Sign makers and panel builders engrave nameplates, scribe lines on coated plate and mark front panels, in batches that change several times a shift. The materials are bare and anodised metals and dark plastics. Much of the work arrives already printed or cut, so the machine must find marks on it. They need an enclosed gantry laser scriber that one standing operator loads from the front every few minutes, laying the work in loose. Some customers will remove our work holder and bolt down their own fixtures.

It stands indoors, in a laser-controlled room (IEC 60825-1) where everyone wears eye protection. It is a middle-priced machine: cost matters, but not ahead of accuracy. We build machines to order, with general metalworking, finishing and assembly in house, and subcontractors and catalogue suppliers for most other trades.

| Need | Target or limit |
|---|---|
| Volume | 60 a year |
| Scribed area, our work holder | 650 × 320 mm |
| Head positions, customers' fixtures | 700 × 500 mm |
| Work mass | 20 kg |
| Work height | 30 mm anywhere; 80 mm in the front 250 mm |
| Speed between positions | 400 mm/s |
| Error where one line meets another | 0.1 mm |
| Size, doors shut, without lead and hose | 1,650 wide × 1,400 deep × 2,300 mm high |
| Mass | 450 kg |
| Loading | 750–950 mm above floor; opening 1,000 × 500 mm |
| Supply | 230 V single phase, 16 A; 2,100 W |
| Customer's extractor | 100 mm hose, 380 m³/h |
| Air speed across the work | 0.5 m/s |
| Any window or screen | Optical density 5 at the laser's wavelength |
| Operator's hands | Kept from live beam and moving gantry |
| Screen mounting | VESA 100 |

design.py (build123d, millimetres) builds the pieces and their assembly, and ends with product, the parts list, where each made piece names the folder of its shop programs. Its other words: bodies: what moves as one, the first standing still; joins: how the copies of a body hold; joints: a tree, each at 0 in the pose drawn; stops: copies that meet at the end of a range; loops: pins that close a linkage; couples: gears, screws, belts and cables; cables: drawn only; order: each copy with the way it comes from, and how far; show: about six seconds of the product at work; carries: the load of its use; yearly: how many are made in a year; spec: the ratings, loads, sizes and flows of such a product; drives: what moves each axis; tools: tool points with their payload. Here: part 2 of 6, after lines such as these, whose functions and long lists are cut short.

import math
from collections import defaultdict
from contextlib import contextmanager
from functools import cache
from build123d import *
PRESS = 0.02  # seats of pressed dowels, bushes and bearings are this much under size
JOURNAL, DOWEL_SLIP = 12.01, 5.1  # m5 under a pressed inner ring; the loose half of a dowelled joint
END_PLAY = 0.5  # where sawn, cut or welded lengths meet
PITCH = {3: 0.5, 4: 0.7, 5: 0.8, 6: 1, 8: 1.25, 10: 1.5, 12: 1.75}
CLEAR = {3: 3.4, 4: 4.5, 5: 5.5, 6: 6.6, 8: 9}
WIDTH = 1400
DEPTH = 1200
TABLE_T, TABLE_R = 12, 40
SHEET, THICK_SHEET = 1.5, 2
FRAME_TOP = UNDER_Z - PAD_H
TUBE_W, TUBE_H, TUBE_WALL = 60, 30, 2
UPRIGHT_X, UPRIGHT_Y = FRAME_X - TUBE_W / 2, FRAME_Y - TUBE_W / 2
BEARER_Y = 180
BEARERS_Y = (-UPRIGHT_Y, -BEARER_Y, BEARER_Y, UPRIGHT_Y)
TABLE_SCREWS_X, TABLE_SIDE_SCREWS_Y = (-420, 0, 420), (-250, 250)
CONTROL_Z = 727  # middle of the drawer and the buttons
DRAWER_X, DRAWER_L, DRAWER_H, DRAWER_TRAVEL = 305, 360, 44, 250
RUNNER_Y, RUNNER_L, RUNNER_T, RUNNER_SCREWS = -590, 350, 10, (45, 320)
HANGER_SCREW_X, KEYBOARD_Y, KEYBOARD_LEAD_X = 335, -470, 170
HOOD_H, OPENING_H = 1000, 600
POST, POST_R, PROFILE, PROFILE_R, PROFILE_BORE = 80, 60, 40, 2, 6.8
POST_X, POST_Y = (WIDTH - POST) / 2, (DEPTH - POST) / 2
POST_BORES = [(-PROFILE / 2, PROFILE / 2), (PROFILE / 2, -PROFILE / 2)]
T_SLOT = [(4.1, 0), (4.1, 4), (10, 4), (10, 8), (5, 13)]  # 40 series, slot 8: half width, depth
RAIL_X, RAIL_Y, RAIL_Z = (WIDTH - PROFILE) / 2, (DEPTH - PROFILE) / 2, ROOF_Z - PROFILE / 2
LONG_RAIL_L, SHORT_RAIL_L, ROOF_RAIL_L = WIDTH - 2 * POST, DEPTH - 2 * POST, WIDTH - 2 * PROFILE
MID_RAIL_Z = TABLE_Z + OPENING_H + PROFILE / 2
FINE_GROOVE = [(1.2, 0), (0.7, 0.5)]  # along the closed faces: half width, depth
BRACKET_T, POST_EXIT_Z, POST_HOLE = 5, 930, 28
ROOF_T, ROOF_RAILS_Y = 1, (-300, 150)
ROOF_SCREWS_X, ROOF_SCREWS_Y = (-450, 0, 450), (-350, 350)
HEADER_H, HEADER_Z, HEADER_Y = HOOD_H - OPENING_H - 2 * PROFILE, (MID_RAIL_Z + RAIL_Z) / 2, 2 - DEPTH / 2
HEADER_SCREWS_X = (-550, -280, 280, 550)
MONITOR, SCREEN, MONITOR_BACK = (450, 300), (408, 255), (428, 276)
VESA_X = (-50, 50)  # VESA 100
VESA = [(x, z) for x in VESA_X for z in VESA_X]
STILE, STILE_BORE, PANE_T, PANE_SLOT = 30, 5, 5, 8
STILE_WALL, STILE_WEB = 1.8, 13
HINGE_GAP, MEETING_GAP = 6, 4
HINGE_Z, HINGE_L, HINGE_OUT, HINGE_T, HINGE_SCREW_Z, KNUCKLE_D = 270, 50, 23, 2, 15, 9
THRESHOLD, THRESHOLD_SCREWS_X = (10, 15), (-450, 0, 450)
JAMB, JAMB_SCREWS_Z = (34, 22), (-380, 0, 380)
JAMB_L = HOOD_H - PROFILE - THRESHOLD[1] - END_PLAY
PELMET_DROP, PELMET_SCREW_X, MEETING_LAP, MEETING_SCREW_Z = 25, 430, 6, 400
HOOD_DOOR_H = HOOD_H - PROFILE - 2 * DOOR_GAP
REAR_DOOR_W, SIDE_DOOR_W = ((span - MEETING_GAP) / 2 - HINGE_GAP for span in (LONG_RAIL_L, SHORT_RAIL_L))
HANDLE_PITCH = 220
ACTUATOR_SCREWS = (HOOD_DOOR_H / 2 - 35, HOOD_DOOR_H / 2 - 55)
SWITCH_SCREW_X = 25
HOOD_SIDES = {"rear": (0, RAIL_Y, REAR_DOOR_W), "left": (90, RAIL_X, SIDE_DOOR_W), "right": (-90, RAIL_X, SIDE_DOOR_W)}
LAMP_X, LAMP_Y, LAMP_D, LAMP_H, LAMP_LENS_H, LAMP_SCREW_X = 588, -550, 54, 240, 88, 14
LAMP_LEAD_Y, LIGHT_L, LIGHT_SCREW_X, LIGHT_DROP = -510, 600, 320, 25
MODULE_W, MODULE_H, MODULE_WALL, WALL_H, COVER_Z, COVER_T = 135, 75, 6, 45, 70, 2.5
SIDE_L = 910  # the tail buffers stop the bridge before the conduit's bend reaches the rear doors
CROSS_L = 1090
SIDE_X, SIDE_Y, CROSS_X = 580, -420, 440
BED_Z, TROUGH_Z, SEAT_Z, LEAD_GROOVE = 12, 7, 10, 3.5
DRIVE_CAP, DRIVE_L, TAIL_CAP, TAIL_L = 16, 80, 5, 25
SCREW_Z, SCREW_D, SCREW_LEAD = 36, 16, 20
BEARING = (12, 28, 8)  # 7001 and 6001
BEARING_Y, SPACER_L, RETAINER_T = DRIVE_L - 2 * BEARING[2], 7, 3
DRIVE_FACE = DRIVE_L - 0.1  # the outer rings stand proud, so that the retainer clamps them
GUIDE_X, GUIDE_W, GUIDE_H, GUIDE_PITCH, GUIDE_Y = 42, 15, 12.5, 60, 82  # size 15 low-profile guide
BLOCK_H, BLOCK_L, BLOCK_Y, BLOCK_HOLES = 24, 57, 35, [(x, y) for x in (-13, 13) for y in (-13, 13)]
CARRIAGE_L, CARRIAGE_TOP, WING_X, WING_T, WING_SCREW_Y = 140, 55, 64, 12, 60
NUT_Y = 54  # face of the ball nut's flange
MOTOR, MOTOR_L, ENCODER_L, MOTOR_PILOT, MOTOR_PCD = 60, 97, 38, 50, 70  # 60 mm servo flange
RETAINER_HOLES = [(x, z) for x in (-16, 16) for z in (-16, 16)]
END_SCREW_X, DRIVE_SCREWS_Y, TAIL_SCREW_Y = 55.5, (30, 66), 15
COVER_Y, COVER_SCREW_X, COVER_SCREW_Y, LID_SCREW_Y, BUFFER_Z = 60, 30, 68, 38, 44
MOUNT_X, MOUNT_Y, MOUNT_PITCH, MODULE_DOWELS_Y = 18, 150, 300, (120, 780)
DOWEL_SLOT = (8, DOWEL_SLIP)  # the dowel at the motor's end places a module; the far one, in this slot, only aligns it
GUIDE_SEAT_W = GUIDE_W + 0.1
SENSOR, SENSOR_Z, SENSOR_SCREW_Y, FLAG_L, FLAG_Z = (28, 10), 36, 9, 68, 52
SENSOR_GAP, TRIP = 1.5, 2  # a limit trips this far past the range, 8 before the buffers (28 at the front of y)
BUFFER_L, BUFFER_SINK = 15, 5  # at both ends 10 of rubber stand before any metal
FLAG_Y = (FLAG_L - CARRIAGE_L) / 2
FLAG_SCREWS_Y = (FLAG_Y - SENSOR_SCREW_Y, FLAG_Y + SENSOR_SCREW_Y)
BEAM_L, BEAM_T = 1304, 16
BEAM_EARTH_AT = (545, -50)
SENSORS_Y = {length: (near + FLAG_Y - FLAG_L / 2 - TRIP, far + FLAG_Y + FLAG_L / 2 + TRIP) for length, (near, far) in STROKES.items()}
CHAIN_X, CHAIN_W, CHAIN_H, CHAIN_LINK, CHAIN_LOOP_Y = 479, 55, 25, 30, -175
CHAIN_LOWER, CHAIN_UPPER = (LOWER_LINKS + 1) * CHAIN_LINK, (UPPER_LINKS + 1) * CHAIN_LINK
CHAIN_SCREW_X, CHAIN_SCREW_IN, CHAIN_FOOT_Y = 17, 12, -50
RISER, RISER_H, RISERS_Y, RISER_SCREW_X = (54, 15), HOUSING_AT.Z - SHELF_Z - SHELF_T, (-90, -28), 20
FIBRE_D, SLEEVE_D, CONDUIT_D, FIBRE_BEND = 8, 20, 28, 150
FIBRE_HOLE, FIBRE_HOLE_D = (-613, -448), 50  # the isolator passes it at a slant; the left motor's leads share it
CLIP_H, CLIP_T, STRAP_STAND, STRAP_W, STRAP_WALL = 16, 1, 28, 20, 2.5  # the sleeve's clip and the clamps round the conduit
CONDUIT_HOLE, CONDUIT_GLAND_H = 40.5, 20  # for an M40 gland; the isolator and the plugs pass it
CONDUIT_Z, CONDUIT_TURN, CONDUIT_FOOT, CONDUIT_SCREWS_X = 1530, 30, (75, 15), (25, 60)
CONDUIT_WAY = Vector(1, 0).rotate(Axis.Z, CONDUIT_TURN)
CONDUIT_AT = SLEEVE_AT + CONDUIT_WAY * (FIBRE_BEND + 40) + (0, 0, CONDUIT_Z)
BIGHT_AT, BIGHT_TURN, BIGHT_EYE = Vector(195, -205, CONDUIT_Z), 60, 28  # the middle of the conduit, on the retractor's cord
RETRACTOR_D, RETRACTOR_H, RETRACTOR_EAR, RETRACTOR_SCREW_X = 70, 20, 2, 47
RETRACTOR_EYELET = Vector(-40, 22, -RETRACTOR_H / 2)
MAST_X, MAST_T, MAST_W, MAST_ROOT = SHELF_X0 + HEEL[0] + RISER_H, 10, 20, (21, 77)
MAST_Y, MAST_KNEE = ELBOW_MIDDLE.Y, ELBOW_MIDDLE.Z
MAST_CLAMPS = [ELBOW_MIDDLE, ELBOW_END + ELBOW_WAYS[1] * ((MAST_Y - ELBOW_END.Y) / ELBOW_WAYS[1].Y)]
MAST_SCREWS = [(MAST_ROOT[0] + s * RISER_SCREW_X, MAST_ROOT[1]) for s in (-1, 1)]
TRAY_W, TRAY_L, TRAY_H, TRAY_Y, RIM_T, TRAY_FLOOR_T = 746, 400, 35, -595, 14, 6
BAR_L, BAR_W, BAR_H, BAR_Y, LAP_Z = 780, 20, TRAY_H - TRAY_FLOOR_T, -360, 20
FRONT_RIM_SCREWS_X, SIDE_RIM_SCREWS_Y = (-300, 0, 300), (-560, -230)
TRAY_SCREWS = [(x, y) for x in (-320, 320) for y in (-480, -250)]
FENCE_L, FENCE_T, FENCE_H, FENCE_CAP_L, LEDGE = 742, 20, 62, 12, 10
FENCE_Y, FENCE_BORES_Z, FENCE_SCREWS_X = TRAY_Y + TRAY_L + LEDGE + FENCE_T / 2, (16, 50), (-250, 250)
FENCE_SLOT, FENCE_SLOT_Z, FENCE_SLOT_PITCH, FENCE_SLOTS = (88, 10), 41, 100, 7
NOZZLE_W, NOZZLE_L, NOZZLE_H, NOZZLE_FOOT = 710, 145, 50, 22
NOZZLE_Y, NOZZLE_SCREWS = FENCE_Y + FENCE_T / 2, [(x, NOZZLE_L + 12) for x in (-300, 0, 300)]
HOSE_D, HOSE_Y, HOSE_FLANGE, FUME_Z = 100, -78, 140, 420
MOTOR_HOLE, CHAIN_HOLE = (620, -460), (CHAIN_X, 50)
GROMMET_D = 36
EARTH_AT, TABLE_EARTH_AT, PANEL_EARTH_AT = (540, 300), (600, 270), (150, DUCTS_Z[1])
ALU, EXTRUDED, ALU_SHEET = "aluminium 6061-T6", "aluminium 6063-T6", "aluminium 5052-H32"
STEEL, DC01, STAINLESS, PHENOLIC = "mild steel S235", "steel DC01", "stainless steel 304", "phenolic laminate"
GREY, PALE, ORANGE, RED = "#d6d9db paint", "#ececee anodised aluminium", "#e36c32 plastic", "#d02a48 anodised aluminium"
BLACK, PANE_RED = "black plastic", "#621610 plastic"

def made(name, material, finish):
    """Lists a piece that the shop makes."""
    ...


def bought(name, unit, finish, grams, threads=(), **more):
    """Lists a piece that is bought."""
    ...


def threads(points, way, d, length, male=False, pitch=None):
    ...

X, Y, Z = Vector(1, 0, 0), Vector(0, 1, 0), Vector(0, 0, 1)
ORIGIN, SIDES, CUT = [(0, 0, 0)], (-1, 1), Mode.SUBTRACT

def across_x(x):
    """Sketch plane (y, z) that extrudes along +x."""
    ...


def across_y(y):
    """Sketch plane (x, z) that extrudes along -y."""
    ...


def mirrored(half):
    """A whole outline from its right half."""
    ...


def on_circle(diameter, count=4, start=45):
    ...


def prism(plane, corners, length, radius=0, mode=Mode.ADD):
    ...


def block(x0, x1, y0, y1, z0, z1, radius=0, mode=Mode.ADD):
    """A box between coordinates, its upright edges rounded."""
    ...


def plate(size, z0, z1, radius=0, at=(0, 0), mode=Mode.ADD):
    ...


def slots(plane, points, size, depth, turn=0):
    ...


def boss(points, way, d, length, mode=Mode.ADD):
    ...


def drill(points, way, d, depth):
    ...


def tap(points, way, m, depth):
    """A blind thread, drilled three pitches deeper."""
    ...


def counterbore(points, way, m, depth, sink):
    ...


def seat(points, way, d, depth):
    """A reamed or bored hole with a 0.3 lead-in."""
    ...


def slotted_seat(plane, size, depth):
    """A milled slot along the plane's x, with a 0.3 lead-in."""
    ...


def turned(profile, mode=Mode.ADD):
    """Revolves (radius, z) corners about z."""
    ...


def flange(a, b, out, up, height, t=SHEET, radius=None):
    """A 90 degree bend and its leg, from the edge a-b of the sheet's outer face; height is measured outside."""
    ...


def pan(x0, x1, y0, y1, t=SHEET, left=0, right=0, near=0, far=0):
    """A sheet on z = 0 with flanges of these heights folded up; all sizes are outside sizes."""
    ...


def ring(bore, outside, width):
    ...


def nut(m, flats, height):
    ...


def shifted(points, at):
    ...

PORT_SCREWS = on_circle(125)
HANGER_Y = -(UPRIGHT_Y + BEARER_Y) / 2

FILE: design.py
@made("Drawer hanger", DC01, "dark grey paint")
def make_drawer_hanger():
    half, drop = HANGER_Y - RUNNER_Y, FRAME_TOP - TUBE_H - CONTROL_Z
    with BuildPart() as p:
        pan(0, 35, -half, half, THICK_SHEET, left=drop + 18)
        drill([(HANGER_SCREW_X - DRAWER_X - RUNNER_T, s * (BEARER_Y + HANGER_Y)) for s in SIDES], Z, CLEAR[5], THICK_SHEET)
        drill([(0, s * (y - half), drop) for y in RUNNER_SCREWS for s in SIDES], X, CLEAR[4], THICK_SHEET)
    return p.part


DRAWER_SLIDE = "ball-bearing drawer slide 27 x 350 with hold-in detent"


@bought("Runner channel", DRAWER_SLIDE, "zinc steel", 150, threads([(RUNNER_T, y, 0) for y in RUNNER_SCREWS], -X, 4, 4.5))
def make_runner_channel():
    with BuildPart() as p:
        block(1, RUNNER_T, 0, RUNNER_L, -13.5, 13.5)
        block(2.4, 5.5, 0, RUNNER_L, -11.1, 11.1, mode=CUT)
        block(1, 2.4, 0, RUNNER_L, -8.1, 8.1, mode=CUT)
        block(4, 5.5, 5, 15, 4, 7)  # stop lug
        drill([(RUNNER_T, y, 0) for y in RUNNER_SCREWS], -X, 4, 4.5)
    return p.part


@bought("Runner bar", DRAWER_SLIDE, "zinc steel", 110, threads([(0, y, 0) for y in RUNNER_SCREWS], X, 4, 5.4))
def make_runner_bar():
    with BuildPart() as p:
        block(0, 2.5, 0, RUNNER_L, -8, 8)
        block(2.5, 5.4, 0, RUNNER_L, -11, 11)
        block(3.8, 5.4, 5, 15 + DRAWER_TRAVEL, 3.5, 7.5, mode=CUT)
        drill([(0, y, 0) for y in RUNNER_SCREWS], X, 4, 5.4)
    return p.part


@bought("Rubber grommet", "rubber cable grommet for a 20 hole", "black rubber", 2, material="rubber EPDM")
def make_rubber_grommet():
    with BuildPart() as p:
        turned([(7.5, -2), (12, -2), (12, 0), (10, 0), (10, THICK_SHEET), (11, THICK_SHEET), (10, THICK_SHEET + 2), (7.5, THICK_SHEET + 2)])
    return p.part


@bought("Keyboard", "USB keyboard with touchpad", BLACK, 550)
def make_keyboard():
    with BuildPart() as p:
        plate((400, 140), 0, 14, 6)
        with BuildSketch(Plane.XY.offset(14)):
            with Locations((-50, 0)):
                with GridLocations(19, 21, 14, 5):
                    Rectangle(16, 17)
        extrude(amount=4)
        plate((85, 80), 13, 14, 4, at=(142, 0), mode=CUT)
    return p.part


def mount_holes(length):
    return [(s * MOUNT_X, y) for y in range(MOUNT_Y, length - TAIL_L, MOUNT_PITCH) for s in SIDES]


TABLE_SCREWS = [(x, y) for x in TABLE_SCREWS_X for y in BEARERS_Y] + [(s * UPRIGHT_X, y) for s in SIDES for y in TABLE_SIDE_SCREWS_Y]
POST_SCREWS = [(sx * (POST_X + x), sy * (POST_Y + y)) for sx in SIDES for sy in SIDES for x, y in POST_BORES]
RIM_SCREWS = [(x, TRAY_Y + RIM_T / 2) for x in FRONT_RIM_SCREWS_X] + [(s * (TRAY_W - RIM_T) / 2, y) for s in SIDES for y in SIDE_RIM_SCREWS_Y]
CHAIN_FIXED_SCREWS = [(CHAIN_X + s * CHAIN_SCREW_X, CHAIN_LOOP_Y + CHAIN_LOWER - CHAIN_SCREW_IN) for s in SIDES]
THRESHOLD_SCREWS = [tuple(Vector(x, out - (STILE + THRESHOLD[0]) / 2).rotate(Axis.Z, turn))[:2] for turn, out, _ in HOOD_SIDES.values() for x in THRESHOLD_SCREWS_X]
POST_WAY = (POST_X + 2, -POST_Y - 13)  # cable way up the right front post


@made("Table", ALU, "#a9a6ae anodised aluminium")
def make_table():
    with BuildPart() as p:
        plate((WIDTH, DEPTH), -TABLE_T, 0, TABLE_R)
        counterbore(TABLE_SCREWS, -Z, 5, TABLE_T, 5.5)
        drill(POST_SCREWS, -Z, CLEAR[8], TABLE_T)
        for s in SIDES:
            drill(shifted(mount_holes(SIDE_L), (s * SIDE_X, SIDE_Y)), -Z, 6, TABLE_T)
            seat([(s * SIDE_X, SIDE_Y + y) for y in MODULE_DOWELS_Y], -Z, 5 - PRESS, TABLE_T)
        drill([TABLE_EARTH_AT] + [(x, FENCE_Y) for x in FENCE_SCREWS_X], -Z, 5, TABLE_T)
        drill(RIM_SCREWS + TRAY_SCREWS + CHAIN_FIXED_SCREWS + THRESHOLD_SCREWS, -Z, 4, TABLE_T)
        drill(shifted(NOZZLE_SCREWS, (0, NOZZLE_Y)) + shifted(PORT_SCREWS, (0, HOSE_Y)), -Z, 4, TABLE_T)
        drill([CHAIN_HOLE, MOTOR_HOLE], -Z, GROMMET_D, TABLE_T)
        drill([FIBRE_HOLE], -Z, FIBRE_HOLE_D, TABLE_T)
        drill([POST_WAY], -Z, POST_HOLE, TABLE_T)
        drill([(0, HOSE_Y)], -Z, HOSE_D - 2, TABLE_T)
    return p.part


def cable_bush(d):
    r = d / 2
    with BuildPart() as p:
        turned([(r - 1.5, -TABLE_T), (r - 0.5, -TABLE_T - 2), (r + 0.4, -TABLE_T), (r, -TABLE_T), (r, 0), (r + 2, 0), (r + 2, 2), (r - 0.5, 2), (r - 1.5, 1)])
    return p.part


@bought("Grommet", "snap-in cable bush 36", BLACK, 4, material="PA6")
def make_grommet():
    return cable_bush(GROMMET_D)


@bought("Fibre bush", "snap-in cable bush 50", BLACK, 6, material="PA6")
def make_fibre_bush():
    return cable_bush(FIBRE_HOLE_D)


@bought("Sleeve clip", "coated spring clip 20", "zinc steel", 8)
def make_sleeve_clip():
    half, middle = STRAP_W / 2, [(0, -STRAP_W / 2, CLIP_H)]
    with BuildPart() as p:
        block(-8, 8, -half, half, 0, CLIP_H)
        boss(middle, Y, SLEEVE_D + 2 * CLIP_T, STRAP_W)
        drill(middle, Y, SLEEVE_D, STRAP_W)
        block(CLIP_T - 8, 8 - CLIP_T, -half, half, CLIP_T, 2 * CLIP_H, mode=CUT)
        drill(ORIGIN, Z, CLEAR[5], CLIP_T)
    return p.part


@bought("Post bush", "push-in cable bush 28", BLACK, 2, material="PA6")
def make_post_bush():  # its 25.6 bore passes an HDMI plug; crush ribs
    r = POST_HOLE / 2
    with BuildPart() as p:
        turned([(r - 1.2, -TABLE_T), (r - 0.5, -TABLE_T), (r + 0.04, 1 - TABLE_T), (r + 0.04, 0), (r + 1.5, 0), (r + 1.5, 2), (r - 0.2, 2), (r - 1.2, 1)])
    return p.part


CONDUIT_ACROSS = Z.cross(CONDUIT_WAY)
CONDUIT_REACH = (CONDUIT_AT.Y + RAIL_Y - PROFILE / 2) / CONDUIT_ACROSS.Y
CONDUIT_SEAT = CONDUIT_ACROSS * CONDUIT_REACH + Z * (CONDUIT_Z - MID_RAIL_Z)  # from the heel of the foot


@made("Conduit foot", DC01, GREY)
def make_conduit_foot():  # an angle on the rail under the header
    t, (length, under), rim = THICK_SHEET, CONDUIT_FOOT, 30
    tip, back, top = CONDUIT_ACROSS * (CONDUIT_REACH + rim), CONDUIT_WAY * t, CONDUIT_SEAT.Z + rim
    heel = t / math.tan(math.radians(90 + CONDUIT_TURN) / 2)
    with BuildPart() as p:
        with BuildSketch(Plane.XY.offset(-under)) as section:
            Polygon((0, 0), (length, 0), (length, t), (heel, t), tip + back, tip, align=None)
            for corner, radius in (((heel, t), t), ((0, 0), 2 * t)):
                fillet(section.vertices().sort_by_distance(corner)[0], radius)
        extrude(amount=under + top)
        fillet([edge for edge in p.edges() if math.isclose(edge.length, t)], 10)
        drill([(x, 0) for x in CONDUIT_SCREWS_X], Y, CLEAR[5], t)
        drill([CONDUIT_SEAT], CONDUIT_WAY, CONDUIT_HOLE, t)
    return p.part


@bought("Conduit gland", "split conduit gland M40 x 1.5 with strain relief for four leads", BLACK, 30, threads(ORIGIN, -Z, 40, 9, male=True, pitch=1.5))
def make_conduit_gland():
    r, top = CONDUIT_D / 2 + 0.3, CONDUIT_GLAND_H
    with BuildPart() as p:
        turned([(13, -9), (20, -9), (20, 0), (23, 0), (23, 3), (19, 3), (19, top - 1), (18, top), (r, top), (r, 3), (13, 3)])
    return p.part


@bought("Conduit nut", "slotted ring nut M40 x 1.5", "nickel", 15, threads(ORIGIN, Z, 40, 5, pitch=1.5))
def make_conduit_nut():
    with BuildPart() as p:
        boss(ORIGIN, Z, 46, 5)
        drill(ORIGIN, Z, 40, 5)
        drill(on_circle(47), Z, 4, 5)
    return p.part


@made("Conduit mast", ALU_SHEET, PALE)
def make_conduit_mast():  # it takes the conduit's pull to the shelf's heel, past the optics
    (y, z), half, top = MAST_ROOT, RISER[1] / 2 + 1, MAST_CLAMPS[1].Z + MAST_W / 2
    toe, front, rear = y - RISER[0] / 2 - 2, MAST_Y - MAST_W / 2, MAST_Y + MAST_W / 2
    with BuildPart() as p:
        prism(Plane.XY, [(toe, z - half), (y + 2 * MAST_W, z - half), (rear, MAST_KNEE), (rear, top), (front, top), (front, MAST_KNEE), (y, z + half), (toe, z + half)], MAST_T, 5)
        drill(MAST_SCREWS, Z, CLEAR[5], MAST_T)
        drill([(clamp.Y, clamp.Z) for clamp in MAST_CLAMPS], Z, CLEAR[6], MAST_T)
    return p.part


def strap():
    """A lined band round the conduit, which runs along y, with the lugs that its own screw draws shut"""
    block(0, CONDUIT_D / 2 + 12, -STRAP_W / 2, STRAP_W / 2, -3, 3)
    boss([Y * -STRAP_W / 2], Y, CONDUIT_D + 2 * STRAP_WALL, STRAP_W)
    drill([Y * -STRAP_W / 2], Y, CONDUIT_D, STRAP_W)


@bought("Conduit clamp", "hinged pipe clamp 28, lined, with M6 boss", "zinc steel", 35, threads([Z * STRAP_STAND], -Z, 6, 7))
def make_conduit_clamp():
    with BuildPart() as p:
        boss(ORIGIN, Z, 12, STRAP_STAND)
        strap()
        drill([Z * STRAP_STAND], -Z, 6, 7)
    return p.part


@bought("Conduit hanger", "hinged pipe hanger 28, lined, with swivel eye", "zinc steel", 30)
def make_conduit_hanger():
    with BuildPart() as p:
        block(-1, 1, -6, 6, 0, BIGHT_EYE + 3)
        strap()
        drill([(-1, 0, BIGHT_EYE - 3)], X, 6, 2)  # the cord bears on the top of this eye
    return p.part


@bought("Retractor", "spring cord retractor 3 N, 1.5 m of coated steel cord, flanged case", "zinc steel", 160)
def make_retractor():
    with BuildPart() as p:
        boss(ORIGIN, -Z, RETRACTOR_D, RETRACTOR_H)
        plate((2 * RETRACTOR_SCREW_X + 18, 20), -RETRACTOR_EAR, 0, 5)
        boss([RETRACTOR_EYELET], X, 10, 20)
        drill([RETRACTOR_EYELET], X, 3, 10)
        drill([(s * RETRACTOR_SCREW_X, 0) for s in SIDES], -Z, CLEAR[5], RETRACTOR_EAR)
    return p.part


# ---------------------------------------------------------------- tray and extraction
@made("Tray floor", ALU, "#2a2a2e anodised aluminium")
def make_tray_floor():  # it stops the beam that runs off the work
    with BuildPart() as p:
        block(RIM_T + 0.2 - TRAY_W / 2, TRAY_W / 2 - RIM_T - 0.2, RIM_T + 0.2, TRAY_L - 0.2, 0, TRAY_FLOOR_T)
        counterbore([(x, y - TRAY_Y, TRAY_FLOOR_T) for x, y in TRAY_SCREWS], -Z, 4, TRAY_FLOOR_T, 2.5)
    return p.part


@made("Front rim", PHENOLIC, ORANGE)
def make_front_rim():
    with BuildPart() as p:
        plate((TRAY_W, RIM_T), 0, TRAY_H)
        counterbore([(x, 0, TRAY_H) for x in FRONT_RIM_SCREWS_X], -Z, 4, TRAY_H, 4.5)
    return p.part


@made("Side rim", PHENOLIC, ORANGE)
def make_side_rim():
    with BuildPart() as p:
        block(-RIM_T / 2, RIM_T / 2, RIM_T, TRAY_L, 0, TRAY_H)
        plate((RIM_T, BAR_W + 0.2), 0, LAP_Z, at=(0, BAR_Y - TRAY_Y), mode=CUT)
        counterbore([(0, y - TRAY_Y, TRAY_H) for y in SIDE_RIM_SCREWS_Y], -Z, 4, TRAY_H, 4.5)
    return p.part


@made("Support bar", ALU, PALE)
def make_support_bar():
    with BuildPart() as p:
        plate((BAR_L, BAR_W), 0, BAR_H)
        for s in SIDES:
            plate((RIM_T + 0.2, BAR_W), LAP_Z - TRAY_FLOOR_T, BAR_H, at=(s * (TRAY_W - RIM_T) / 2, 0), mode=CUT)  # cross laps
    return p.part


@made("Fence", ALU, RED)
def make_fence():
    """The work lies on its ledge, level with the support bar; the fume leaves through the slots just above."""
    with BuildPart() as p:
        plate((FENCE_L, FENCE_T), 0, FENCE_H)
        plate((FENCE_L, LEDGE), 0, TRAY_H, at=(0, -(FENCE_T + LEDGE) / 2))
        slots(across_y(FENCE_T / 2), [((k - FENCE_SLOTS // 2) * FENCE_SLOT_PITCH, FENCE_SLOT_Z) for k in range(FENCE_SLOTS)], FENCE_SLOT, FENCE_T)
        counterbore([(x, 0, FENCE_H) for x in FENCE_SCREWS_X], -Z, 5, FENCE_H, 6)
        for s in SIDES:
            tap([(s * FENCE_L / 2, 0, z) for z in FENCE_BORES_Z], X * -s, 5, 13)
    return p.part


@made("Fence cap", "PA12", BLACK)
def make_fence_cap():
    with BuildPart() as p:
        prism(across_x(0), mirrored([(FENCE_T / 2, 0), (FENCE_T / 2, FENCE_H)]), FENCE_CAP_L, 2)
        counterbore([(FENCE_CAP_L, 0, z) for z in FENCE_BORES_Z], -X, 5, FENCE_CAP_L, 5.5)
    return p.part


@made("Fume nozzle", STAINLESS, "stainless steel")
def make_fume_nozzle():
    """A suction box behind the fence, drawn on its back. An extractor of 380 m3/h draws 17 m/s in the slots and 0.3 m/s at mid-tray"""
    half, rise = NOZZLE_W / 2, NOZZLE_H - 2 * SHEET
    with BuildPart() as p:
        pan(-half, half, 0, NOZZLE_L, left=NOZZLE_H, right=NOZZLE_H, far=rise)
        flange(*[(s * (half - 2 * SHEET), NOZZLE_L - SHEET, rise) for s in SIDES], Z, Y, NOZZLE_FOOT)
        drill(NOZZLE_SCREWS, Z, CLEAR[4], NOZZLE_H)
    return p.part


@bought("Fume port", "hose flange 100 with two spigots, galvanised", "zinc steel", 300, threads(PORT_SCREWS, Z, 4, 5))
def make_fume_port():
    r, rim = HOSE_D / 2, HOSE_FLANGE / 2
    with BuildPart() as p:
        turned([(r - 1, -35), (r, -35), (r, 0), (rim, 0), (rim, 5), (r, 5), (r, 40), (r - 1, 40)])
        drill(PORT_SCREWS, Z, 4, 5)
    return p.part


@bought("Hose flange", "hose flange 100, galvanised", "zinc steel", 240)
def make_hose_flange():
    r, rim = HOSE_D / 2, HOSE_FLANGE / 2
    with BuildPart() as p:
        turned([(r - 1, 0), (rim, 0), (rim, 3), (r, 3), (r, 40), (r - 1, 40)])
        drill(PORT_SCREWS, Z, CLEAR[4], 3)
    return p.part

# ---------------------------------------------------------------- hood
def slot_corners(half, face, along=0, turn=0):
    """An outline sunk into the face at y = -face, then turned about the section's middle."""
    return [Vector(along + u, v - face).rotate(Axis.Z, turn) for u, v in mirrored(half)]


@cache
def post_outline(inset=0):
    with BuildSketch() as s:
        Rectangle(POST - 2 * inset, POST - 2 * inset)
        corners = s.vertices().sort_by(Axis((0, 0, 0), (1, 1, 0)))
        fillet(corners[-1], POST_R - inset)
        fillet([v for v in s.vertices() if abs(abs(v.X) - abs(v.Y)) < 0.1], PROFILE_R)
    return s.sketch


@cache
def post_section():
    """Catalogue profile 80 x 80 R, slot 8, bought by the length."""
    slots = [(along, turn) for along in (-PROFILE / 2, PROFILE / 2) for turn in (0, -90)]
    bores = [*POST_BORES, (-PROFILE / 2, -PROFILE / 2)]
    with BuildSketch() as hollow:
        add(post_outline(2.2))
        for along, turn in slots:
            Polygon(*slot_corners([(12, 0), (12, 9), (5, 16)], POST / 2, along, turn), align=None, mode=CUT)
        with Locations(*bores):
            Circle(7, mode=CUT)
    with BuildSketch() as s:
        add(post_outline())
        add(hollow.sketch, mode=CUT)
        for along, turn in slots:
            Polygon(*slot_corners(T_SLOT, POST / 2, along, turn), align=None, mode=CUT)
        for along, turn in ((-PROFILE / 2 - 2, 90), (PROFILE / 2 + 2, 180)):
            Polygon(*slot_corners(FINE_GROOVE, POST / 2, along, turn), align=None, mode=CUT)
        with Locations(*bores):
            Circle(PROFILE_BORE / 2, mode=CUT)
    return s.sketch


@made("Post", EXTRUDED, PALE)
def make_post():
    with BuildPart() as p:
        extrude(post_section(), HOOD_H, dir=Z)
        drill(POST_BORES, Z, 8, 22)  # M8
        drill([(0, -POST / 2, POST_EXIT_Z)], Y, POST_HOLE, 15.5)  # cable exit behind the header
    return p.part


@bought("Post cap", "end cap for rounded 80 x 80 profile", "#34373d plastic", 22, material="PA6")
def make_post_cap():
    with BuildPart() as p:
        extrude(post_outline(), 5, dir=Z)
        chamfer(p.edges().group_by(Axis.Z)[-1], 1)
        boss(POST_BORES, -Z, PROFILE_BORE + 0.08, 12)  # pegs with crush ribs
    return p.part


@cache
def rail_section():
    """Catalogue profile 40 x 40 with three slots 8, bought by the length; the face toward -x is closed, and has a fine groove."""
    with BuildSketch() as s:
        RectangleRounded(PROFILE, PROFILE, PROFILE_R)
        for turn in (0, 90, 180):
            Polygon(*slot_corners(T_SLOT, PROFILE / 2, turn=turn), align=None, mode=CUT)
        Polygon(*slot_corners([(10, 2.2), *T_SLOT[3:]], PROFILE / 2, turn=-90), align=None, mode=CUT)
        Polygon(*slot_corners(FINE_GROOVE, PROFILE / 2, turn=-90), align=None, mode=CUT)
        with GridLocations(30, 30, 2, 2):
            Rectangle(6.4, 6.4, mode=CUT)
        Circle(PROFILE_BORE / 2, mode=CUT)
    return s.sketch


def hood_rail(length):
    with BuildPart() as p:
        extrude(across_x(-length / 2) * rail_section(), length, dir=X)
    return p.part


@made("Long rail", EXTRUDED, PALE)
def make_long_rail():
    return hood_rail(LONG_RAIL_L)


@made("Short rail", EXTRUDED, PALE)
def make_short_rail():
    return hood_rail(SHORT_RAIL_L)


@made("Roof rail", EXTRUDED, PALE)
def make_roof_rail():
    return hood_rail(ROOF_RAIL_L)


@bought("Corner bracket", "cast corner bracket 40 x 40 for slot 8", "aluminium", 35)
def make_corner_bracket():
    with BuildPart() as p:
        prism(Plane.XY.offset(-17), [(0, 0), (38, 0), (38, BRACKET_T), (BRACKET_T, 38), (0, 38)], 34)
        block(BRACKET_T, PROFILE, BRACKET_T, PROFILE, -14, 14, mode=CUT)
        drill([(PROFILE / 2, 0)], Y, CLEAR[5], BRACKET_T)
        drill([(0, PROFILE / 2)], X, CLEAR[5], BRACKET_T)
    return p.part


@bought("Slot nut", "slot nut M5 for slot 8", "zinc steel", 7, threads([(0, 0, -1)], -Z, 5, 7))
def make_slot_nut():
    with BuildPart() as p:
        prism(across_x(-7), mirrored([(3.95, -1), (3.95, -4), (9, -4), (9, -8)]), 14)
        drill(ORIGIN, -Z, 5, 8)
    return p.part


@made("Header", DC01, GREY)
def make_header():
    half = LONG_RAIL_L / 2 - 2
    with BuildPart() as p:
        pan(-half, half, -HEADER_H / 2, HEADER_H / 2, left=20, right=20, near=30, far=30)
        plate([size + 2 for size in MONITOR_BACK], 0, SHEET, 3, mode=CUT)
        drill([(x, -HEADER_H / 2, -RAIL_Y - HEADER_Y) for x in HEADER_SCREWS_X], Y, CLEAR[5], HEADER_H)
    return p.part


PANEL_MONITOR = "panel monitor 19 inch, 12 V 25 W"
MONITOR_DEPTH = PROFILE / 2 - RAIL_Y - HEADER_Y


@bought("Monitor", PANEL_MONITOR, BLACK, 2600, threads([(x, y, -MONITOR_DEPTH) for x, y in VESA], Z, 4, 9))
def make_monitor():
    with BuildPart() as p:
        plate(MONITOR, 0, 7, 3)
        chamfer(p.edges().group_by(Axis.Z)[-1], 1.5)
        plate(MONITOR_BACK, -MONITOR_DEPTH, 0, 5)
        plate(SCREEN, 1, 7, at=(0, -4), mode=CUT)
        drill([(x, y, -MONITOR_DEPTH) for x, y in VESA], Z, 4, 9)
    return p.part


@bought("Screen", PANEL_MONITOR, "#f1e6f6 plastic", 1200)
def make_screen():
    with BuildPart() as p:
        plate(SCREEN, 1, 4, at=(0, -4))
    return p.part


MONITOR_PLATE_SCREWS = [(x, s * (RAIL_Z - HEADER_Z)) for x in VESA_X for s in SIDES]


@made("Monitor plate", DC01, GREY)
def make_monitor_plate():
    with BuildPart() as p:
        plate((130, HEADER_H + 70), 0, THICK_SHEET, 5)
        drill(VESA, Z, CLEAR[4], THICK_SHEET)
        drill(MONITOR_PLATE_SCREWS, Z, CLEAR[5], THICK_SHEET)
    return p.part


ROOF_SCREWS = [(x, s * RAIL_Y) for x in ROOF_SCREWS_X for s in SIDES] + [(s * RAIL_X, y) for s in SIDES for y in ROOF_SCREWS_Y] + [(0, y) for y in ROOF_RAILS_Y]
LAMP_SCREWS = [(LAMP_X + s * LAMP_SCREW_X, -RAIL_Y) for s in SIDES]


@made("Roof", DC01, GREY)
def make_roof():
    with BuildPart() as p:
        plate((WIDTH - 10, SHORT_RAIL_L - 2), 0, ROOF_T, 2)
        plate((LONG_RAIL_L - 2, DEPTH - 10), 0, ROOF_T, 2)
        drill(ROOF_SCREWS + LAMP_SCREWS, Z, CLEAR[5], ROOF_T)
        drill([(LAMP_X, LAMP_LEAD_Y)], Z, 10, ROOF_T)
    return p.part


SIGNAL_LAMP = "three-colour LED signal lamp on a folding foot, 24 V 3 W"


@bought("Lamp body", SIGNAL_LAMP, "white plastic", 160)
def make_lamp_body():
    r, neck, pivot = LAMP_D / 2, LAMP_H - LAMP_LENS_H, 32
    with BuildPart() as p:
        block(-23, 23, -40, 48, 0, 4, 4)
        block(-19, 19, -12, 12, 4, pivot)
        boss([(0, -14, pivot)], Y, 47, 28)
        with BuildSketch(Plane.XZ):
            with BuildLine():
                Polyline((r, neck - 18), (r, neck), (0, neck), (0, 45), (13.5, 45), (10, 75), (10, 97), (14, 97))
                RadiusArc((14, 97), (r, neck - 18), -62)
            make_face()
        revolve(axis=Axis.Z)
        drill([(0, -14, pivot)], Y, 20, 2)
        boss([(0, -15, pivot)], Y, 10, 3)
        drill([(x - LAMP_X, y - LAMP_Y) for x, y in LAMP_SCREWS], Z, CLEAR[5], 4)
    return p.part


@bought("Lamp lens", SIGNAL_LAMP, "#d4f7e6 plastic", 60)
def make_lamp_lens():
    with BuildPart() as p:
        boss([(0, 0, LAMP_H - LAMP_LENS_H)], Z, LAMP_D, LAMP_LENS_H)
        fillet(p.edges().sort_by(Axis.Z)[-1], 9)
    return p.part


@bought("Light bar", "red LED bar light 600, 24 V 12 W", "#b8202c plastic", 450, [t for s in SIDES for t in threads([(s * LIGHT_L / 2, 0, 0)], X * -s, 5, 12)])
def make_light_bar():
    with BuildPart() as p:
        prism(across_x(-LIGHT_L / 2), mirrored([(16, 10), (16, -7), (11, -12)]), LIGHT_L, 1.5)
        for s in SIDES:
            drill([(s * LIGHT_L / 2, 0, 0)], X * -s, 5, 12)
    return p.part


@made("Light bracket", STAINLESS, "stainless steel")
def make_light_bracket():
    with BuildPart() as p:
        pan(0, 32, -14, 14, THICK_SHEET, left=LIGHT_DROP + 12)
        drill([(LIGHT_SCREW_X - LIGHT_L / 2, 0)], Z, CLEAR[5], THICK_SHEET)
        drill([(0, 0, LIGHT_DROP)], X, CLEAR[5], THICK_SHEET)
    return p.part


@cache
def door_section():
    """Catalogue door profile 30 x 30, bought by the length, with a pane slot toward +x and a screw port."""
    hollow = STILE - 2 * STILE_WALL
    with BuildSketch() as s:
        RectangleRounded(STILE, STILE, PROFILE_R)
        with Locations((STILE / 2, 0)):
            Rectangle(2 * PANE_SLOT, PANE_T + 0.5, mode=CUT)
        with GridLocations(0, (hollow + STILE_WEB) / 2, 1, 2):
            Rectangle(hollow, (hollow - STILE_WEB) / 2, mode=CUT)
        Circle(STILE_BORE / 2, mode=CUT)
    return s.sketch


CORNER_Z, CORNER_SINK = (HOOD_DOOR_H - STILE) / 2, 10
HINGE_SCREWS = [(-STILE / 2, 0, s * HINGE_Z + e * HINGE_SCREW_Z) for s in SIDES for e in SIDES]


def stile():
    extrude(Plane.XY.offset(-HOOD_DOOR_H / 2) * door_section(), HOOD_DOOR_H)
    counterbore([(-STILE / 2, 0, s * CORNER_Z) for s in SIDES], X, 6, STILE, CORNER_SINK)


@made("Hinge stile", EXTRUDED, "#c9c9cc anodised aluminium")
def make_hinge_stile():
    with BuildPart() as p:
        stile()
        drill(HINGE_SCREWS, X, 5, 10)  # M5, drilled on into the screw port
        drill(HINGE_SCREWS, X, 5 - PITCH[5], STILE / 2)
    return p.part


@made("Handle stile", EXTRUDED, "#c9c9cc anodised aluminium")
def make_handle_stile():
    with BuildPart() as p:
        stile()
        counterbore([(0, -STILE / 2, s * HANDLE_PITCH / 2) for s in SIDES], Y, 6, STILE, (STILE - STILE_WEB) / 2)
        drill([(0, -STILE / 2, s * z) for z in ACTUATOR_SCREWS for s in SIDES], Y, 2.8, 2)  # pilots for tapping screws
        drill([(0, STILE / 2, s * MEETING_SCREW_Z) for s in SIDES], -Y, 2.8, 2)
    return p.part


def door_rail(width):
    length = width - 2 * STILE
    with BuildPart() as p:
        extrude(door_section(), length)
        drill(ORIGIN, Z, 6, 18)  # M6
        drill([(0, 0, length)], -Z, 6, 18)
    return p.part


@made("Rear door rail", EXTRUDED, "#c9c9cc anodised aluminium")
def make_rear_door_rail():
    return door_rail(REAR_DOOR_W)


@made("Side door rail", EXTRUDED, "#c9c9cc anodised aluminium")
def make_side_door_rail():
    return door_rail(SIDE_DOOR_W)


def pane(width):
    """Laser filter acrylic, OD 6 at 1064 nm. It stands in the bottom slot, with 0.7 of room at each side and 2 on top to expand."""
    inset = STILE - PANE_SLOT
    with BuildPart() as p:
        block(inset + 0.7, width - inset - 0.7, inset - HOOD_DOOR_H / 2, HOOD_DOOR_H / 2 - inset - 2, -PANE_T / 2, PANE_T / 2, 3)
    return p.part


@made("Rear pane", "acrylic", PANE_RED)
def make_rear_pane():
    return pane(REAR_DOOR_W)


@made("Side pane", "acrylic", PANE_RED)
def make_side_pane():
    return pane(SIDE_DOOR_W)


FLAG_HINGE = "stainless flag hinge 100 with bushed knuckles and a loose pin"


@bought("Hinge leaf", FLAG_HINGE, "stainless steel", 38)
def make_hinge_leaf():
    with BuildPart() as p:
        boss([(0, 0, -HINGE_L / 2)], Z, KNUCKLE_D, HINGE_L)
        block(HINGE_GAP / 2 - HINGE_T, HINGE_GAP / 2, -HINGE_OUT - 10, 0, -HINGE_L / 2, HINGE_L / 2)
        drill([(0, 0, -HINGE_L / 2)], Z, 5.1, HINGE_L)
        drill([(0, -HINGE_OUT, s * HINGE_SCREW_Z) for s in SIDES], X, CLEAR[5], HINGE_GAP)
    return p.part


@bought("Hinge pin", FLAG_HINGE, "stainless steel", 17)
def make_hinge_pin():
    r, tip = KNUCKLE_D / 2, -2 * HINGE_L
    with BuildPart() as p:
        turned([(0, tip), (1.5, tip), (2.5, tip + 2), (2.5, 0), (r, 0), (r, 2), (r - 1, 3), (0, 3)])
    return p.part


def threshold(span):
    """Threshold, jamb strips, pelmet and meeting strip lap every gap round a pair of doors, so that no light gets straight out."""
    with BuildPart() as p:
        plate((span - END_PLAY, THRESHOLD[0]), 0, THRESHOLD[1])
        drill([(x, 0) for x in THRESHOLD_SCREWS_X], Z, CLEAR[4], THRESHOLD[1])
    return p.part


@made("Rear threshold", ALU, "#c9c9cc anodised aluminium")
def make_rear_threshold():
    return threshold(LONG_RAIL_L)


@made("Side threshold", ALU, "#c9c9cc anodised aluminium")
def make_side_threshold():
    return threshold(SHORT_RAIL_L)


JAMB_SCREWS = [(PROFILE - STILE / 2 - END_PLAY, z) for z in JAMB_SCREWS_Z]


@made("Jamb strip", ALU_SHEET, "#c9c9cc anodised aluminium")
def make_jamb_strip():
    with BuildPart() as p:
        pan(0, JAMB[0], -JAMB_L / 2, JAMB_L / 2, left=JAMB[1])
        drill(JAMB_SCREWS, Z, CLEAR[5], SHEET)
    return p.part


def pelmet(span):
    with BuildPart() as p:
        block(2 - span / 2, span / 2 - 2, -PROFILE / 2 - PELMET_DROP, -PROFILE / 2, 0, SHEET, 1)
        for x, width in ((-PELMET_SCREW_X, 30), (0, 80), (PELMET_SCREW_X, 30)):
            block(x - width / 2, x + width / 2, -PROFILE, 12, 0, SHEET, 3)
        drill([(s * x, 0) for x in (SWITCH_SCREW_X, PELMET_SCREW_X) for s in SIDES], Z, CLEAR[5], SHEET)
    return p.part


@made("Rear pelmet", DC01, GREY)
def make_rear_pelmet():
    return pelmet(LONG_RAIL_L)


@made("Side pelmet", DC01, GREY)
def make_side_pelmet():
    return pelmet(SHORT_RAIL_L)


@made("Meeting strip", ALU_SHEET, PALE)
def make_meeting_strip():
    with BuildPart() as p:
        block(-STILE / 2 - MEETING_GAP - MEETING_LAP, STILE / 2 - PROFILE_R, -HOOD_DOOR_H / 2, HOOD_DOOR_H / 2, 0, SHEET, 2)
        drill([(0, s * HANDLE_PITCH / 2) for s in SIDES], Z, CLEAR[6], SHEET)
        drill([(0, s * MEETING_SCREW_Z) for s in SIDES], Z, 3.9, SHEET)
    return p.part


@bought("Door bumper", "FOOT 10x5", "black rubber", 0.5)
def make_door_bumper():  # the door shuts on it, with its magnet 1.5 off the switch
    with BuildPart() as p:
        boss(ORIGIN, -Z, 10, (PROFILE - STILE) / 2)
    return p.part


@bought("Door handle", "bow handle 220, M6", BLACK, 90, threads([(0, 0, s * HANDLE_PITCH / 2) for s in SIDES], Y, 6, 16))
def make_door_handle():
    half = HANDLE_PITCH / 2
    with BuildPart() as p:
        with BuildSketch(across_x(-7)):
            RectangleRounded(80, HANDLE_PITCH + 16, 22)
            RectangleRounded(58, HANDLE_PITCH - 16, 10, mode=CUT)
        extrude(amount=14)
        split(bisect_by=Plane.XZ, keep=Keep.BOTTOM)
        drill([(0, 0, s * half) for s in SIDES], Y, 6, 16)
    return p.part


@bought("Door switch", "coded magnetic safety switch for two doors, latching 30 N, 2 NC, 24 V", "#e8c520 plastic", 90)
def make_door_switch():
    with BuildPart() as p:
        block(-35, 35, -13, 0, -88, 12, 2)
        counterbore([(s * SWITCH_SCREW_X, -13, 0) for s in SIDES], Y, 5, 13, 6)
    return p.part


@bought("Door magnet", "coded actuator magnet", "#e8c520 plastic", 15)
def make_door_magnet():
    with BuildPart() as p:
        block(-10, 10, -5, 0, -18, 18)
        counterbore([(0, -5, s * 10) for s in SIDES], Y, 4, 5, 3)
    return p.part


# ---------------------------------------------------------------- linear modules
def guide_length(length):
    return (length - TAIL_L - GUIDE_Y) // 10 * 10


def guide_holes(length):
    count = guide_length(length) // GUIDE_PITCH + 1
    return [GUIDE_Y + guide_length(length) / 2 + (k - (count - 1) / 2) * GUIDE_PITCH for k in range(count)]


def end_screws(length):
    return [(s * END_SCREW_X, y) for y in (*DRIVE_SCREWS_Y, length - TAIL_SCREW_Y) for s in SIDES]


def cover_screws(length):
    return [(s * COVER_SCREW_X, y, COVER_Z) for y in (COVER_SCREW_Y, length - TAIL_SCREW_Y) for s in SIDES]


@cache
def base_section():
    """Stock profile for 135 modules, bought by the length, as is its cover."""
    outer, inner = MODULE_W / 2, MODULE_W / 2 - MODULE_WALL
    with BuildSketch() as s:
        Polygon(*mirrored([(outer - LEAD_GROOVE, 0), (outer - LEAD_GROOVE, LEAD_GROOVE), (outer, LEAD_GROOVE), (outer, WALL_H), (inner, WALL_H), (inner, BED_Z), (28, BED_Z), (28, TROUGH_Z)]), align=None)
        fillet([v for v in s.vertices() if abs(v.X) > inner + 1], 1)
        for side in SIDES:
            Polygon(*slot_corners(FINE_GROOVE, outer, side * WALL_H / 2, side * 90), align=None, mode=CUT)
    return s.sketch


def module_base(length):
    with BuildPart() as p:
        extrude(across_y(DRIVE_CAP) * base_section(), length - DRIVE_CAP - TAIL_CAP, dir=Y)
        for s in SIDES:
            plate((GUIDE_SEAT_W, length), SEAT_Z, BED_Z, at=(s * GUIDE_X, length / 2), mode=CUT)  # milled rail seat
            drill([(s * GUIDE_X, y) for y in guide_holes(length)], Z, 4, SEAT_Z)
            sensors = [y + e * SENSOR_SCREW_Y for y in SENSORS_Y[length] for e in SIDES]
            drill([(s * MODULE_W / 2, y, SENSOR_Z) for y in sensors], X * -s, 3, MODULE_WALL)
        drill(mount_holes(length), Z, CLEAR[6], TROUGH_Z)
        seat([(0, MODULE_DOWELS_Y[0], TROUGH_Z)], -Z, DOWEL_SLIP, TROUGH_Z)
        slotted_seat(Plane((0, MODULE_DOWELS_Y[1], TROUGH_Z), x_dir=Y, z_dir=-Z), DOWEL_SLOT, TROUGH_Z)
        counterbore(end_screws(length), Z, 5, BED_Z, 5.5)
    return p.part


@made("Side base", EXTRUDED, PALE)
def make_side_base():
    return module_base(SIDE_L)


@made("Cross base", EXTRUDED, PALE)
def make_cross_base():
    return module_base(CROSS_L)


@cache
def cover_section():
    with BuildSketch() as s:
        Polygon(*mirrored([(47, COVER_Z - COVER_T), (55, 57.5), (57, 59), (48, COVER_Z)]), align=None)
        fillet([v for v in s.vertices() if v.Y > 65], 8)
    return s.sketch


def module_cover(length):
    with BuildPart() as p:
        extrude(across_y(COVER_Y) * cover_section(), length - COVER_Y - TAIL_CAP - END_PLAY, dir=Y)
        drill(cover_screws(length), -Z, CLEAR[4], COVER_T)
    return p.part


@made("Side cover", EXTRUDED, "#7d6a6d anodised aluminium")
def make_side_cover():
    return module_cover(SIDE_L)


@made("Cross cover", EXTRUDED, PALE)
def make_cross_cover():
    return module_cover(CROSS_L)


COUPLING_LID_SCREWS = [(s * COVER_SCREW_X, LID_SCREW_Y, COVER_Z) for s in SIDES]


@made("Coupling lid", ALU_SHEET, PALE)
def make_coupling_lid():  # a motor is changed under it, with the bridge in place
    corner, slope, radius = Vector(48, COVER_Z), 50, 8
    tip = corner + X.rotate(Axis.Z, -slope) * 14
    half = [corner - Vector(math.tan(math.radians(slope / 2)), 1) * COVER_T, tip - Y.rotate(Axis.Z, -slope) * COVER_T, tip, corner]
    with BuildPart() as p:
        with BuildSketch(across_y(DRIVE_CAP + END_PLAY)) as section:
            Polygon(*mirrored([(v.X, v.Y) for v in half]), align=None)
            for under in (0, COVER_T):
                fillet([v for v in section.vertices() if math.isclose(v.Y, COVER_Z - under)], radius - under)
        extrude(section.sketch, COVER_Y - DRIVE_CAP - 2 * END_PLAY, dir=Y)
        drill(COUPLING_LID_SCREWS, -Z, CLEAR[4], COVER_T)
    return p.part


def end_block(cap, length, sink=0):
    """An end cap, and behind it a body that sits between the walls of the base and under the cover."""
    with BuildSketch(across_y(0)) as face:
        Polygon(*mirrored([(MODULE_W / 2, 0), (MODULE_W / 2, 51), (50, COVER_Z + 2)]), align=None)
        fillet([v for v in face.vertices() if v.Y > 1], 15)
    extrude(face.sketch, cap, dir=Y)
    inner = MODULE_W / 2 - MODULE_WALL - 0.3
    prism(across_y(length), mirrored([(inner - 0.5, BED_Z), (inner, BED_Z + 0.5), (inner, 48), (44, COVER_Z - COVER_T)]), length - cap)
    if sink:
        drill([(s * GUIDE_X, length, BUFFER_Z) for s in SIDES], -Y, 19, sink)
    tap([(s * GUIDE_X, length - sink, BUFFER_Z) for s in SIDES], -Y, 4, 8)


@made("Drive block", ALU, PALE)
def make_drive_block():
    with BuildPart() as p:
        end_block(DRIVE_CAP, DRIVE_FACE)
        seat([(0, 0, SCREW_Z)], Y, MOTOR_PILOT, 4)
        drill([(0, 0, SCREW_Z)], Y, 34, 26)
        block(-21, 21, 18, 58, 16, COVER_Z, 7, CUT)  # coupling pocket
        drill([(0, DRIVE_L, SCREW_Z)], -Y, 22, 24)
        seat([(0, DRIVE_FACE, SCREW_Z)], -Y, BEARING[1], DRIVE_FACE - BEARING_Y)
        tap([(x, 0, SCREW_Z + z) for x, z in on_circle(MOTOR_PCD)], Y, 5, 10)
        tap([(x, DRIVE_FACE, SCREW_Z + z) for x, z in RETAINER_HOLES], -Y, 4, 9)
        tap([(s * END_SCREW_X, y, BED_Z) for s in SIDES for y in DRIVE_SCREWS_Y], Z, 5, 12)
        tap([(s * COVER_SCREW_X, y, COVER_Z - COVER_T) for s in SIDES for y in (LID_SCREW_Y, COVER_SCREW_Y)], -Z, 4, 9)
    return p.part


@made("Tail block", ALU, PALE)
def make_tail_block():
    with BuildPart() as p:
        end_block(TAIL_CAP, TAIL_L, BUFFER_SINK)
        seat([(0, TAIL_L, SCREW_Z)], -Y, BEARING[1] + 0.01, BEARING[2] + END_PLAY)  # the bearing floats as the screw warms
        drill([(0, TAIL_L, SCREW_Z)], -Y, 22, BEARING[2] + 3)
        tap([(s * END_SCREW_X, TAIL_SCREW_Y, BED_Z) for s in SIDES], Z, 5, 12)
        tap([(s * COVER_SCREW_X, TAIL_SCREW_Y, COVER_Z - COVER_T) for s in SIDES], -Z, 4, 9)
    return p.part


BLOCK_SCREWS = [(sx * GUIDE_X + x, sy * BLOCK_Y + y) for sx in SIDES for sy in SIDES for x, y in BLOCK_HOLES]
WING_SCREWS = [(sx * WING_X, sy * WING_SCREW_Y) for sx in SIDES for sy in SIDES]
NUT_HOLES = on_circle(38)


@made("Carriage", ALU, PALE)
def make_carriage():
    under, inner, outer = SEAT_Z + BLOCK_H, WING_X - WING_T / 2, WING_X + WING_T / 2
    half = [(22, 17), (22, under), (60, under), (60, WALL_H + 1), (outer, WALL_H + 1), (outer, MODULE_H), (inner, MODULE_H), (inner, CARRIAGE_TOP)]
    with BuildPart() as p:
        prism(across_y(CARRIAGE_L / 2), mirrored(half), CARRIAGE_L)
        block(-35, 35, NUT_Y, CARRIAGE_L, 0, MODULE_H, 11, CUT)  # room for the nut's flange
        drill([(0, NUT_Y, SCREW_Z)], -Y, 20, CARRIAGE_L)
        seat([(0, NUT_Y, SCREW_Z)], -Y, 28.05, 47)
        tap([(x, NUT_Y, SCREW_Z + z) for x, z in NUT_HOLES], -Y, 5, 12)
        counterbore([(x, y, MODULE_H) for x, y in BLOCK_SCREWS], -Z, 4, MODULE_H - under, MODULE_H - under - 16)
        tap([(x, y, MODULE_H) for x, y in WING_SCREWS], -Z, 5, 12)
        seat([(s * WING_X, 0, MODULE_H) for s in SIDES], -Z, 5 - PRESS, 9)
        drill([(s * WING_X, 0, MODULE_H) for s in SIDES], -Z, 4.8, 11)
        for s in SIDES:
            tap([(s * outer, y, FLAG_Z) for y in (*FLAG_SCREWS_Y, -FLAG_SCREWS_Y[1])], X * -s, 3, 6)
    return p.part


@made("Retainer", STAINLESS, "stainless steel")
def make_retainer():
    with BuildPart() as p:
        plate((44, 44), 0, RETAINER_T, 5)
        drill(ORIGIN, Z, 23, RETAINER_T)
        drill(RETAINER_HOLES, Z, CLEAR[4], RETAINER_T)
    return p.part


BEARING_SPACER = [(6.05, 0), (8.2, 0), (8.5, 0.3), (8.5, SPACER_L - 0.3), (8.2, SPACER_L), (6.05, SPACER_L)]


@made("Bearing spacer", "stainless steel 303", "stainless steel")
def make_bearing_spacer():
    with BuildPart() as p:
        turned(BEARING_SPACER)
    return p.part


@made("Sensor flag", DC01, "#ececee paint")
def make_sensor_flag():
    with BuildPart() as p:
        pan(-FLAG_L / 2, FLAG_L / 2, SENSOR_Z + SENSOR[1] / 2 + SENSOR_GAP - FLAG_Z, 8, near=9)
        drill([(y - FLAG_Y, 0) for y in FLAG_SCREWS_Y], Z, CLEAR[3], SHEET)
    return p.part


@bought("Limit sensor", "flat inductive sensor 4 mm, NPN, 24 V", BLACK, 12)
def make_limit_sensor():
    with BuildPart() as p:
        plate(SENSOR, 0, 7, 1)
        drill([(s * SENSOR_SCREW_Y, 0) for s in SIDES], Z, 3.2, 7)
    return p.part


@bought("Buffer", "rubber buffer 15 x 15, M4 stud", "black rubber", 6, threads(ORIGIN, -Z, 4, 6, male=True))
def make_buffer():
    with BuildPart() as p:
        turned([(0, -6), (2, -6), (2, 0), (7.5, 0), (7.5, BUFFER_L - 1), (6.5, BUFFER_L), (0, BUFFER_L)])
    return p.part


LINEAR_GUIDE = "linear guide EGH15CA, rail and ball blocks"
GUIDE_HALF = [(GUIDE_W / 2, 0), (GUIDE_W / 2, 4), (5.5, 6), (5.5, 8), (GUIDE_W / 2, 10), (GUIDE_W / 2, 11.5), (6.5, GUIDE_H)]
GUIDE_SINK = 5.3


def guide_rail(length):
    with BuildPart() as p:
        prism(across_y(GUIDE_Y + guide_length(length)), mirrored(GUIDE_HALF), guide_length(length))
        drill([(0, y) for y in guide_holes(length)], Z, 4.5, GUIDE_H)
        drill([(0, y, GUIDE_H) for y in guide_holes(length)], -Z, 7.5, GUIDE_SINK)
    return p.part


@bought("Side guide rail", LINEAR_GUIDE, "steel", 950)
def make_side_guide_rail():
    return guide_rail(SIDE_L)


@bought("Cross guide rail", LINEAR_GUIDE, "steel", 1220)
def make_cross_guide_rail():
    return guide_rail(CROSS_L)


@bought("Guide block", LINEAR_GUIDE, "steel", 150, threads([(x, y, BLOCK_H) for x, y in BLOCK_HOLES], -Z, 4, 6))
def make_guide_block():
    with BuildPart() as p:
        plate((34, 40), 4.5, BLOCK_H)
        plate((33, BLOCK_L), 4.5, BLOCK_H - 1)  # end caps with wipers
        prism(across_y(BLOCK_L / 2), mirrored([(u + 0.04, v + 0.04 * (v == GUIDE_H)) for u, v in GUIDE_HALF]), BLOCK_L, mode=CUT)
        drill([(x, y, BLOCK_H) for x, y in BLOCK_HOLES], -Z, 4, 6)
    return p.part


BALL_SCREW = "ball screw 1620 C5 with flanged nut, ends machined"
LOCK_THREAD = threads([(0, 0, 49)], Z, 12, 11, male=True, pitch=1)


def ball_screw(length):
    r, shoulder = SCREW_D / 2, length - TAIL_L
    with BuildPart() as p:
        turned([(0, 33), (4.5, 33), (5, 33.5), (5, 49), (6, 49), (6, DRIVE_L), (r, DRIVE_L), (r, shoulder), (JOURNAL / 2, shoulder), (JOURNAL / 2, shoulder + 8.5), (5.5, shoulder + 9), (0, shoulder + 9)])
    return p.part


@bought("Side ball screw", BALL_SCREW, "steel", 1150, LOCK_THREAD)
def make_side_ball_screw():
    return ball_screw(SIDE_L)


@bought("Cross ball screw", BALL_SCREW, "steel", 1470, LOCK_THREAD)
def make_cross_ball_screw():
    return ball_screw(CROSS_L)


@bought("Ball nut", BALL_SCREW, "steel", 220)
def make_ball_nut():
    with BuildPart() as p:
        with BuildSketch():
            Circle(24)
            Rectangle(48, 40, mode=Mode.INTERSECT)
        extrude(amount=10)
        boss(ORIGIN, -Z, 28, 45)
        drill([(0, 0, 10)], -Z, SCREW_D + 0.1, 55)
        drill(NUT_HOLES, Z, CLEAR[5], 10)
    return p.part


THRUST_PAIR = "angular contact ball bearing 7001 2RS, 12 x 28 x 8"


@bought("Thrust inner ring", THRUST_PAIR, "steel", 7)
def make_thrust_inner_ring():
    return ring(BEARING[0], 17.1, BEARING[2])


@bought("Thrust outer ring", THRUST_PAIR, "steel", 15)
def make_thrust_outer_ring():
    return ring(17.3, *BEARING[1:])


@bought("Bearing inner ring", "BEARING 6001", "steel", 7)
def make_bearing_inner_ring():
    return ring(BEARING[0], 17.1, BEARING[2])


@bought("Bearing outer ring", "BEARING 6001", "steel", 15)
def make_bearing_outer_ring():
    return ring(17.7, *BEARING[1:])


@bought("Screw lock nut", "self-locking bearing nut M12 x 1", "blackened steel", 8, threads(ORIGIN, Z, 12, 6, pitch=1))
def make_screw_lock_nut():
    return nut(12, 18, 6)


@bought("Coupling", "disc coupling 30 x 32 with clamp hubs, bores 14 and 10, 6 N m", "aluminium", 55)
def make_coupling():
    with BuildPart() as p:
        turned([(7, 0), (15, 0), (15, 12), (12, 12), (12, 14), (15, 14), (15, 18), (12, 18), (12, 20), (15, 20), (15, 32), (5, 32), (5, 16), (7, 16)])
    return p.part


SERVO = "AC servo motor 400 W 230 V, 60 flange, 1.27 N m, 17-bit encoder"


def octagon(across, corner):
    half = across / 2
    return mirrored([(half - corner, -half), (half, corner - half), (half, half - corner), (half - corner, half)])


@bought("Servo stator", SERVO, "#d5d5d8 anodised aluminium", 900)
def make_servo_stator():
    with BuildPart() as p:
        plate((MOTOR, MOTOR), -8, 0, 4)
        prism(Plane.XY.offset(-MOTOR_L), octagon(MOTOR, 10), MOTOR_L - 8)
        drill([(x, y, -8) for x, y in on_circle(MOTOR_PCD)], -Z, 12, MOTOR_L)
        boss(ORIGIN, Z, MOTOR_PILOT - 0.03, 3)
        drill(on_circle(MOTOR_PCD), -Z, CLEAR[5], 8)
        turned([(0, -90), (7.05, -90), (7.05, -80.05), (15.3, -80.05), (15.3, -19.95), (7.05, -19.95), (7.05, 3), (0, 3)], CUT)
    return p.part


@bought("Servo rotor", SERVO, "steel", 330)
def make_servo_rotor():
    with BuildPart() as p:
        turned([(0, -89), (7, -89), (7, -80), (15, -80), (15, -20), (7, -20), (7, 29.5), (6.5, 30), (0, 30)])
    return p.part


PLUG_OUT = 35  # from the motor's axis to its leads


@bought("Servo encoder", SERVO, "#26282a plastic", 90)
def make_servo_encoder():
    with BuildPart() as p:
        prism(Plane.XY.offset(-MOTOR_L - 16), octagon(MOTOR, 18), 16, 3)
        prism(Plane.XY.offset(-MOTOR_L - ENCODER_L), octagon(MOTOR - 4, 16), ENCODER_L - 16, 3)
        chamfer(p.edges().group_by(Axis.Z)[0], 2)
        prism(Plane.XY.offset(-MOTOR_L - 32), [(24, -14), (PLUG_OUT + 4, -8), (PLUG_OUT + 4, 8), (24, 14)], 31)  # keyed power and encoder plugs
    return p.part


def on_beam(points):
    """Places on the cross module, seen on the beam."""
    return [(CROSS_X - y, x) for x, y in points]


BEAM_SCREWS = [point for s in SIDES for point in shifted(WING_SCREWS, (s * SIDE_X, 0))]
BEAM_DOWEL = (WING_X - SIDE_X, 0)  # on the left only: the right carriage settles in its clearance holes
CHAIN_FOOT_SCREWS = [(CHAIN_X + s * CHAIN_SCREW_X, CHAIN_FOOT_Y) for s in SIDES]

@made("Beam", ALU, PALE)
def make_beam():
    with BuildPart() as p:
        plate((BEAM_L, CARRIAGE_L), -BEAM_T, 0, 2)
        counterbore(BEAM_SCREWS, -Z, 5, BEAM_T, 6)
        seat([BEAM_DOWEL], -Z, DOWEL_SLIP, BEAM_T)
        seat(on_beam([(0, y) for y in MODULE_DOWELS_Y]), -Z, 5 - PRESS, BEAM_T)
        drill(on_beam(mount_holes(CROSS_L)), -Z, 6, BEAM_T)
        drill(CHAIN_FOOT_SCREWS, -Z, 4, BEAM_T)
        drill([BEAM_EARTH_AT], -Z, 5, BEAM_T)
    return p.part


DRAG_CHAIN = "cable drag chain 25 x 55, pitch 30, R48, with end links and strain relief"
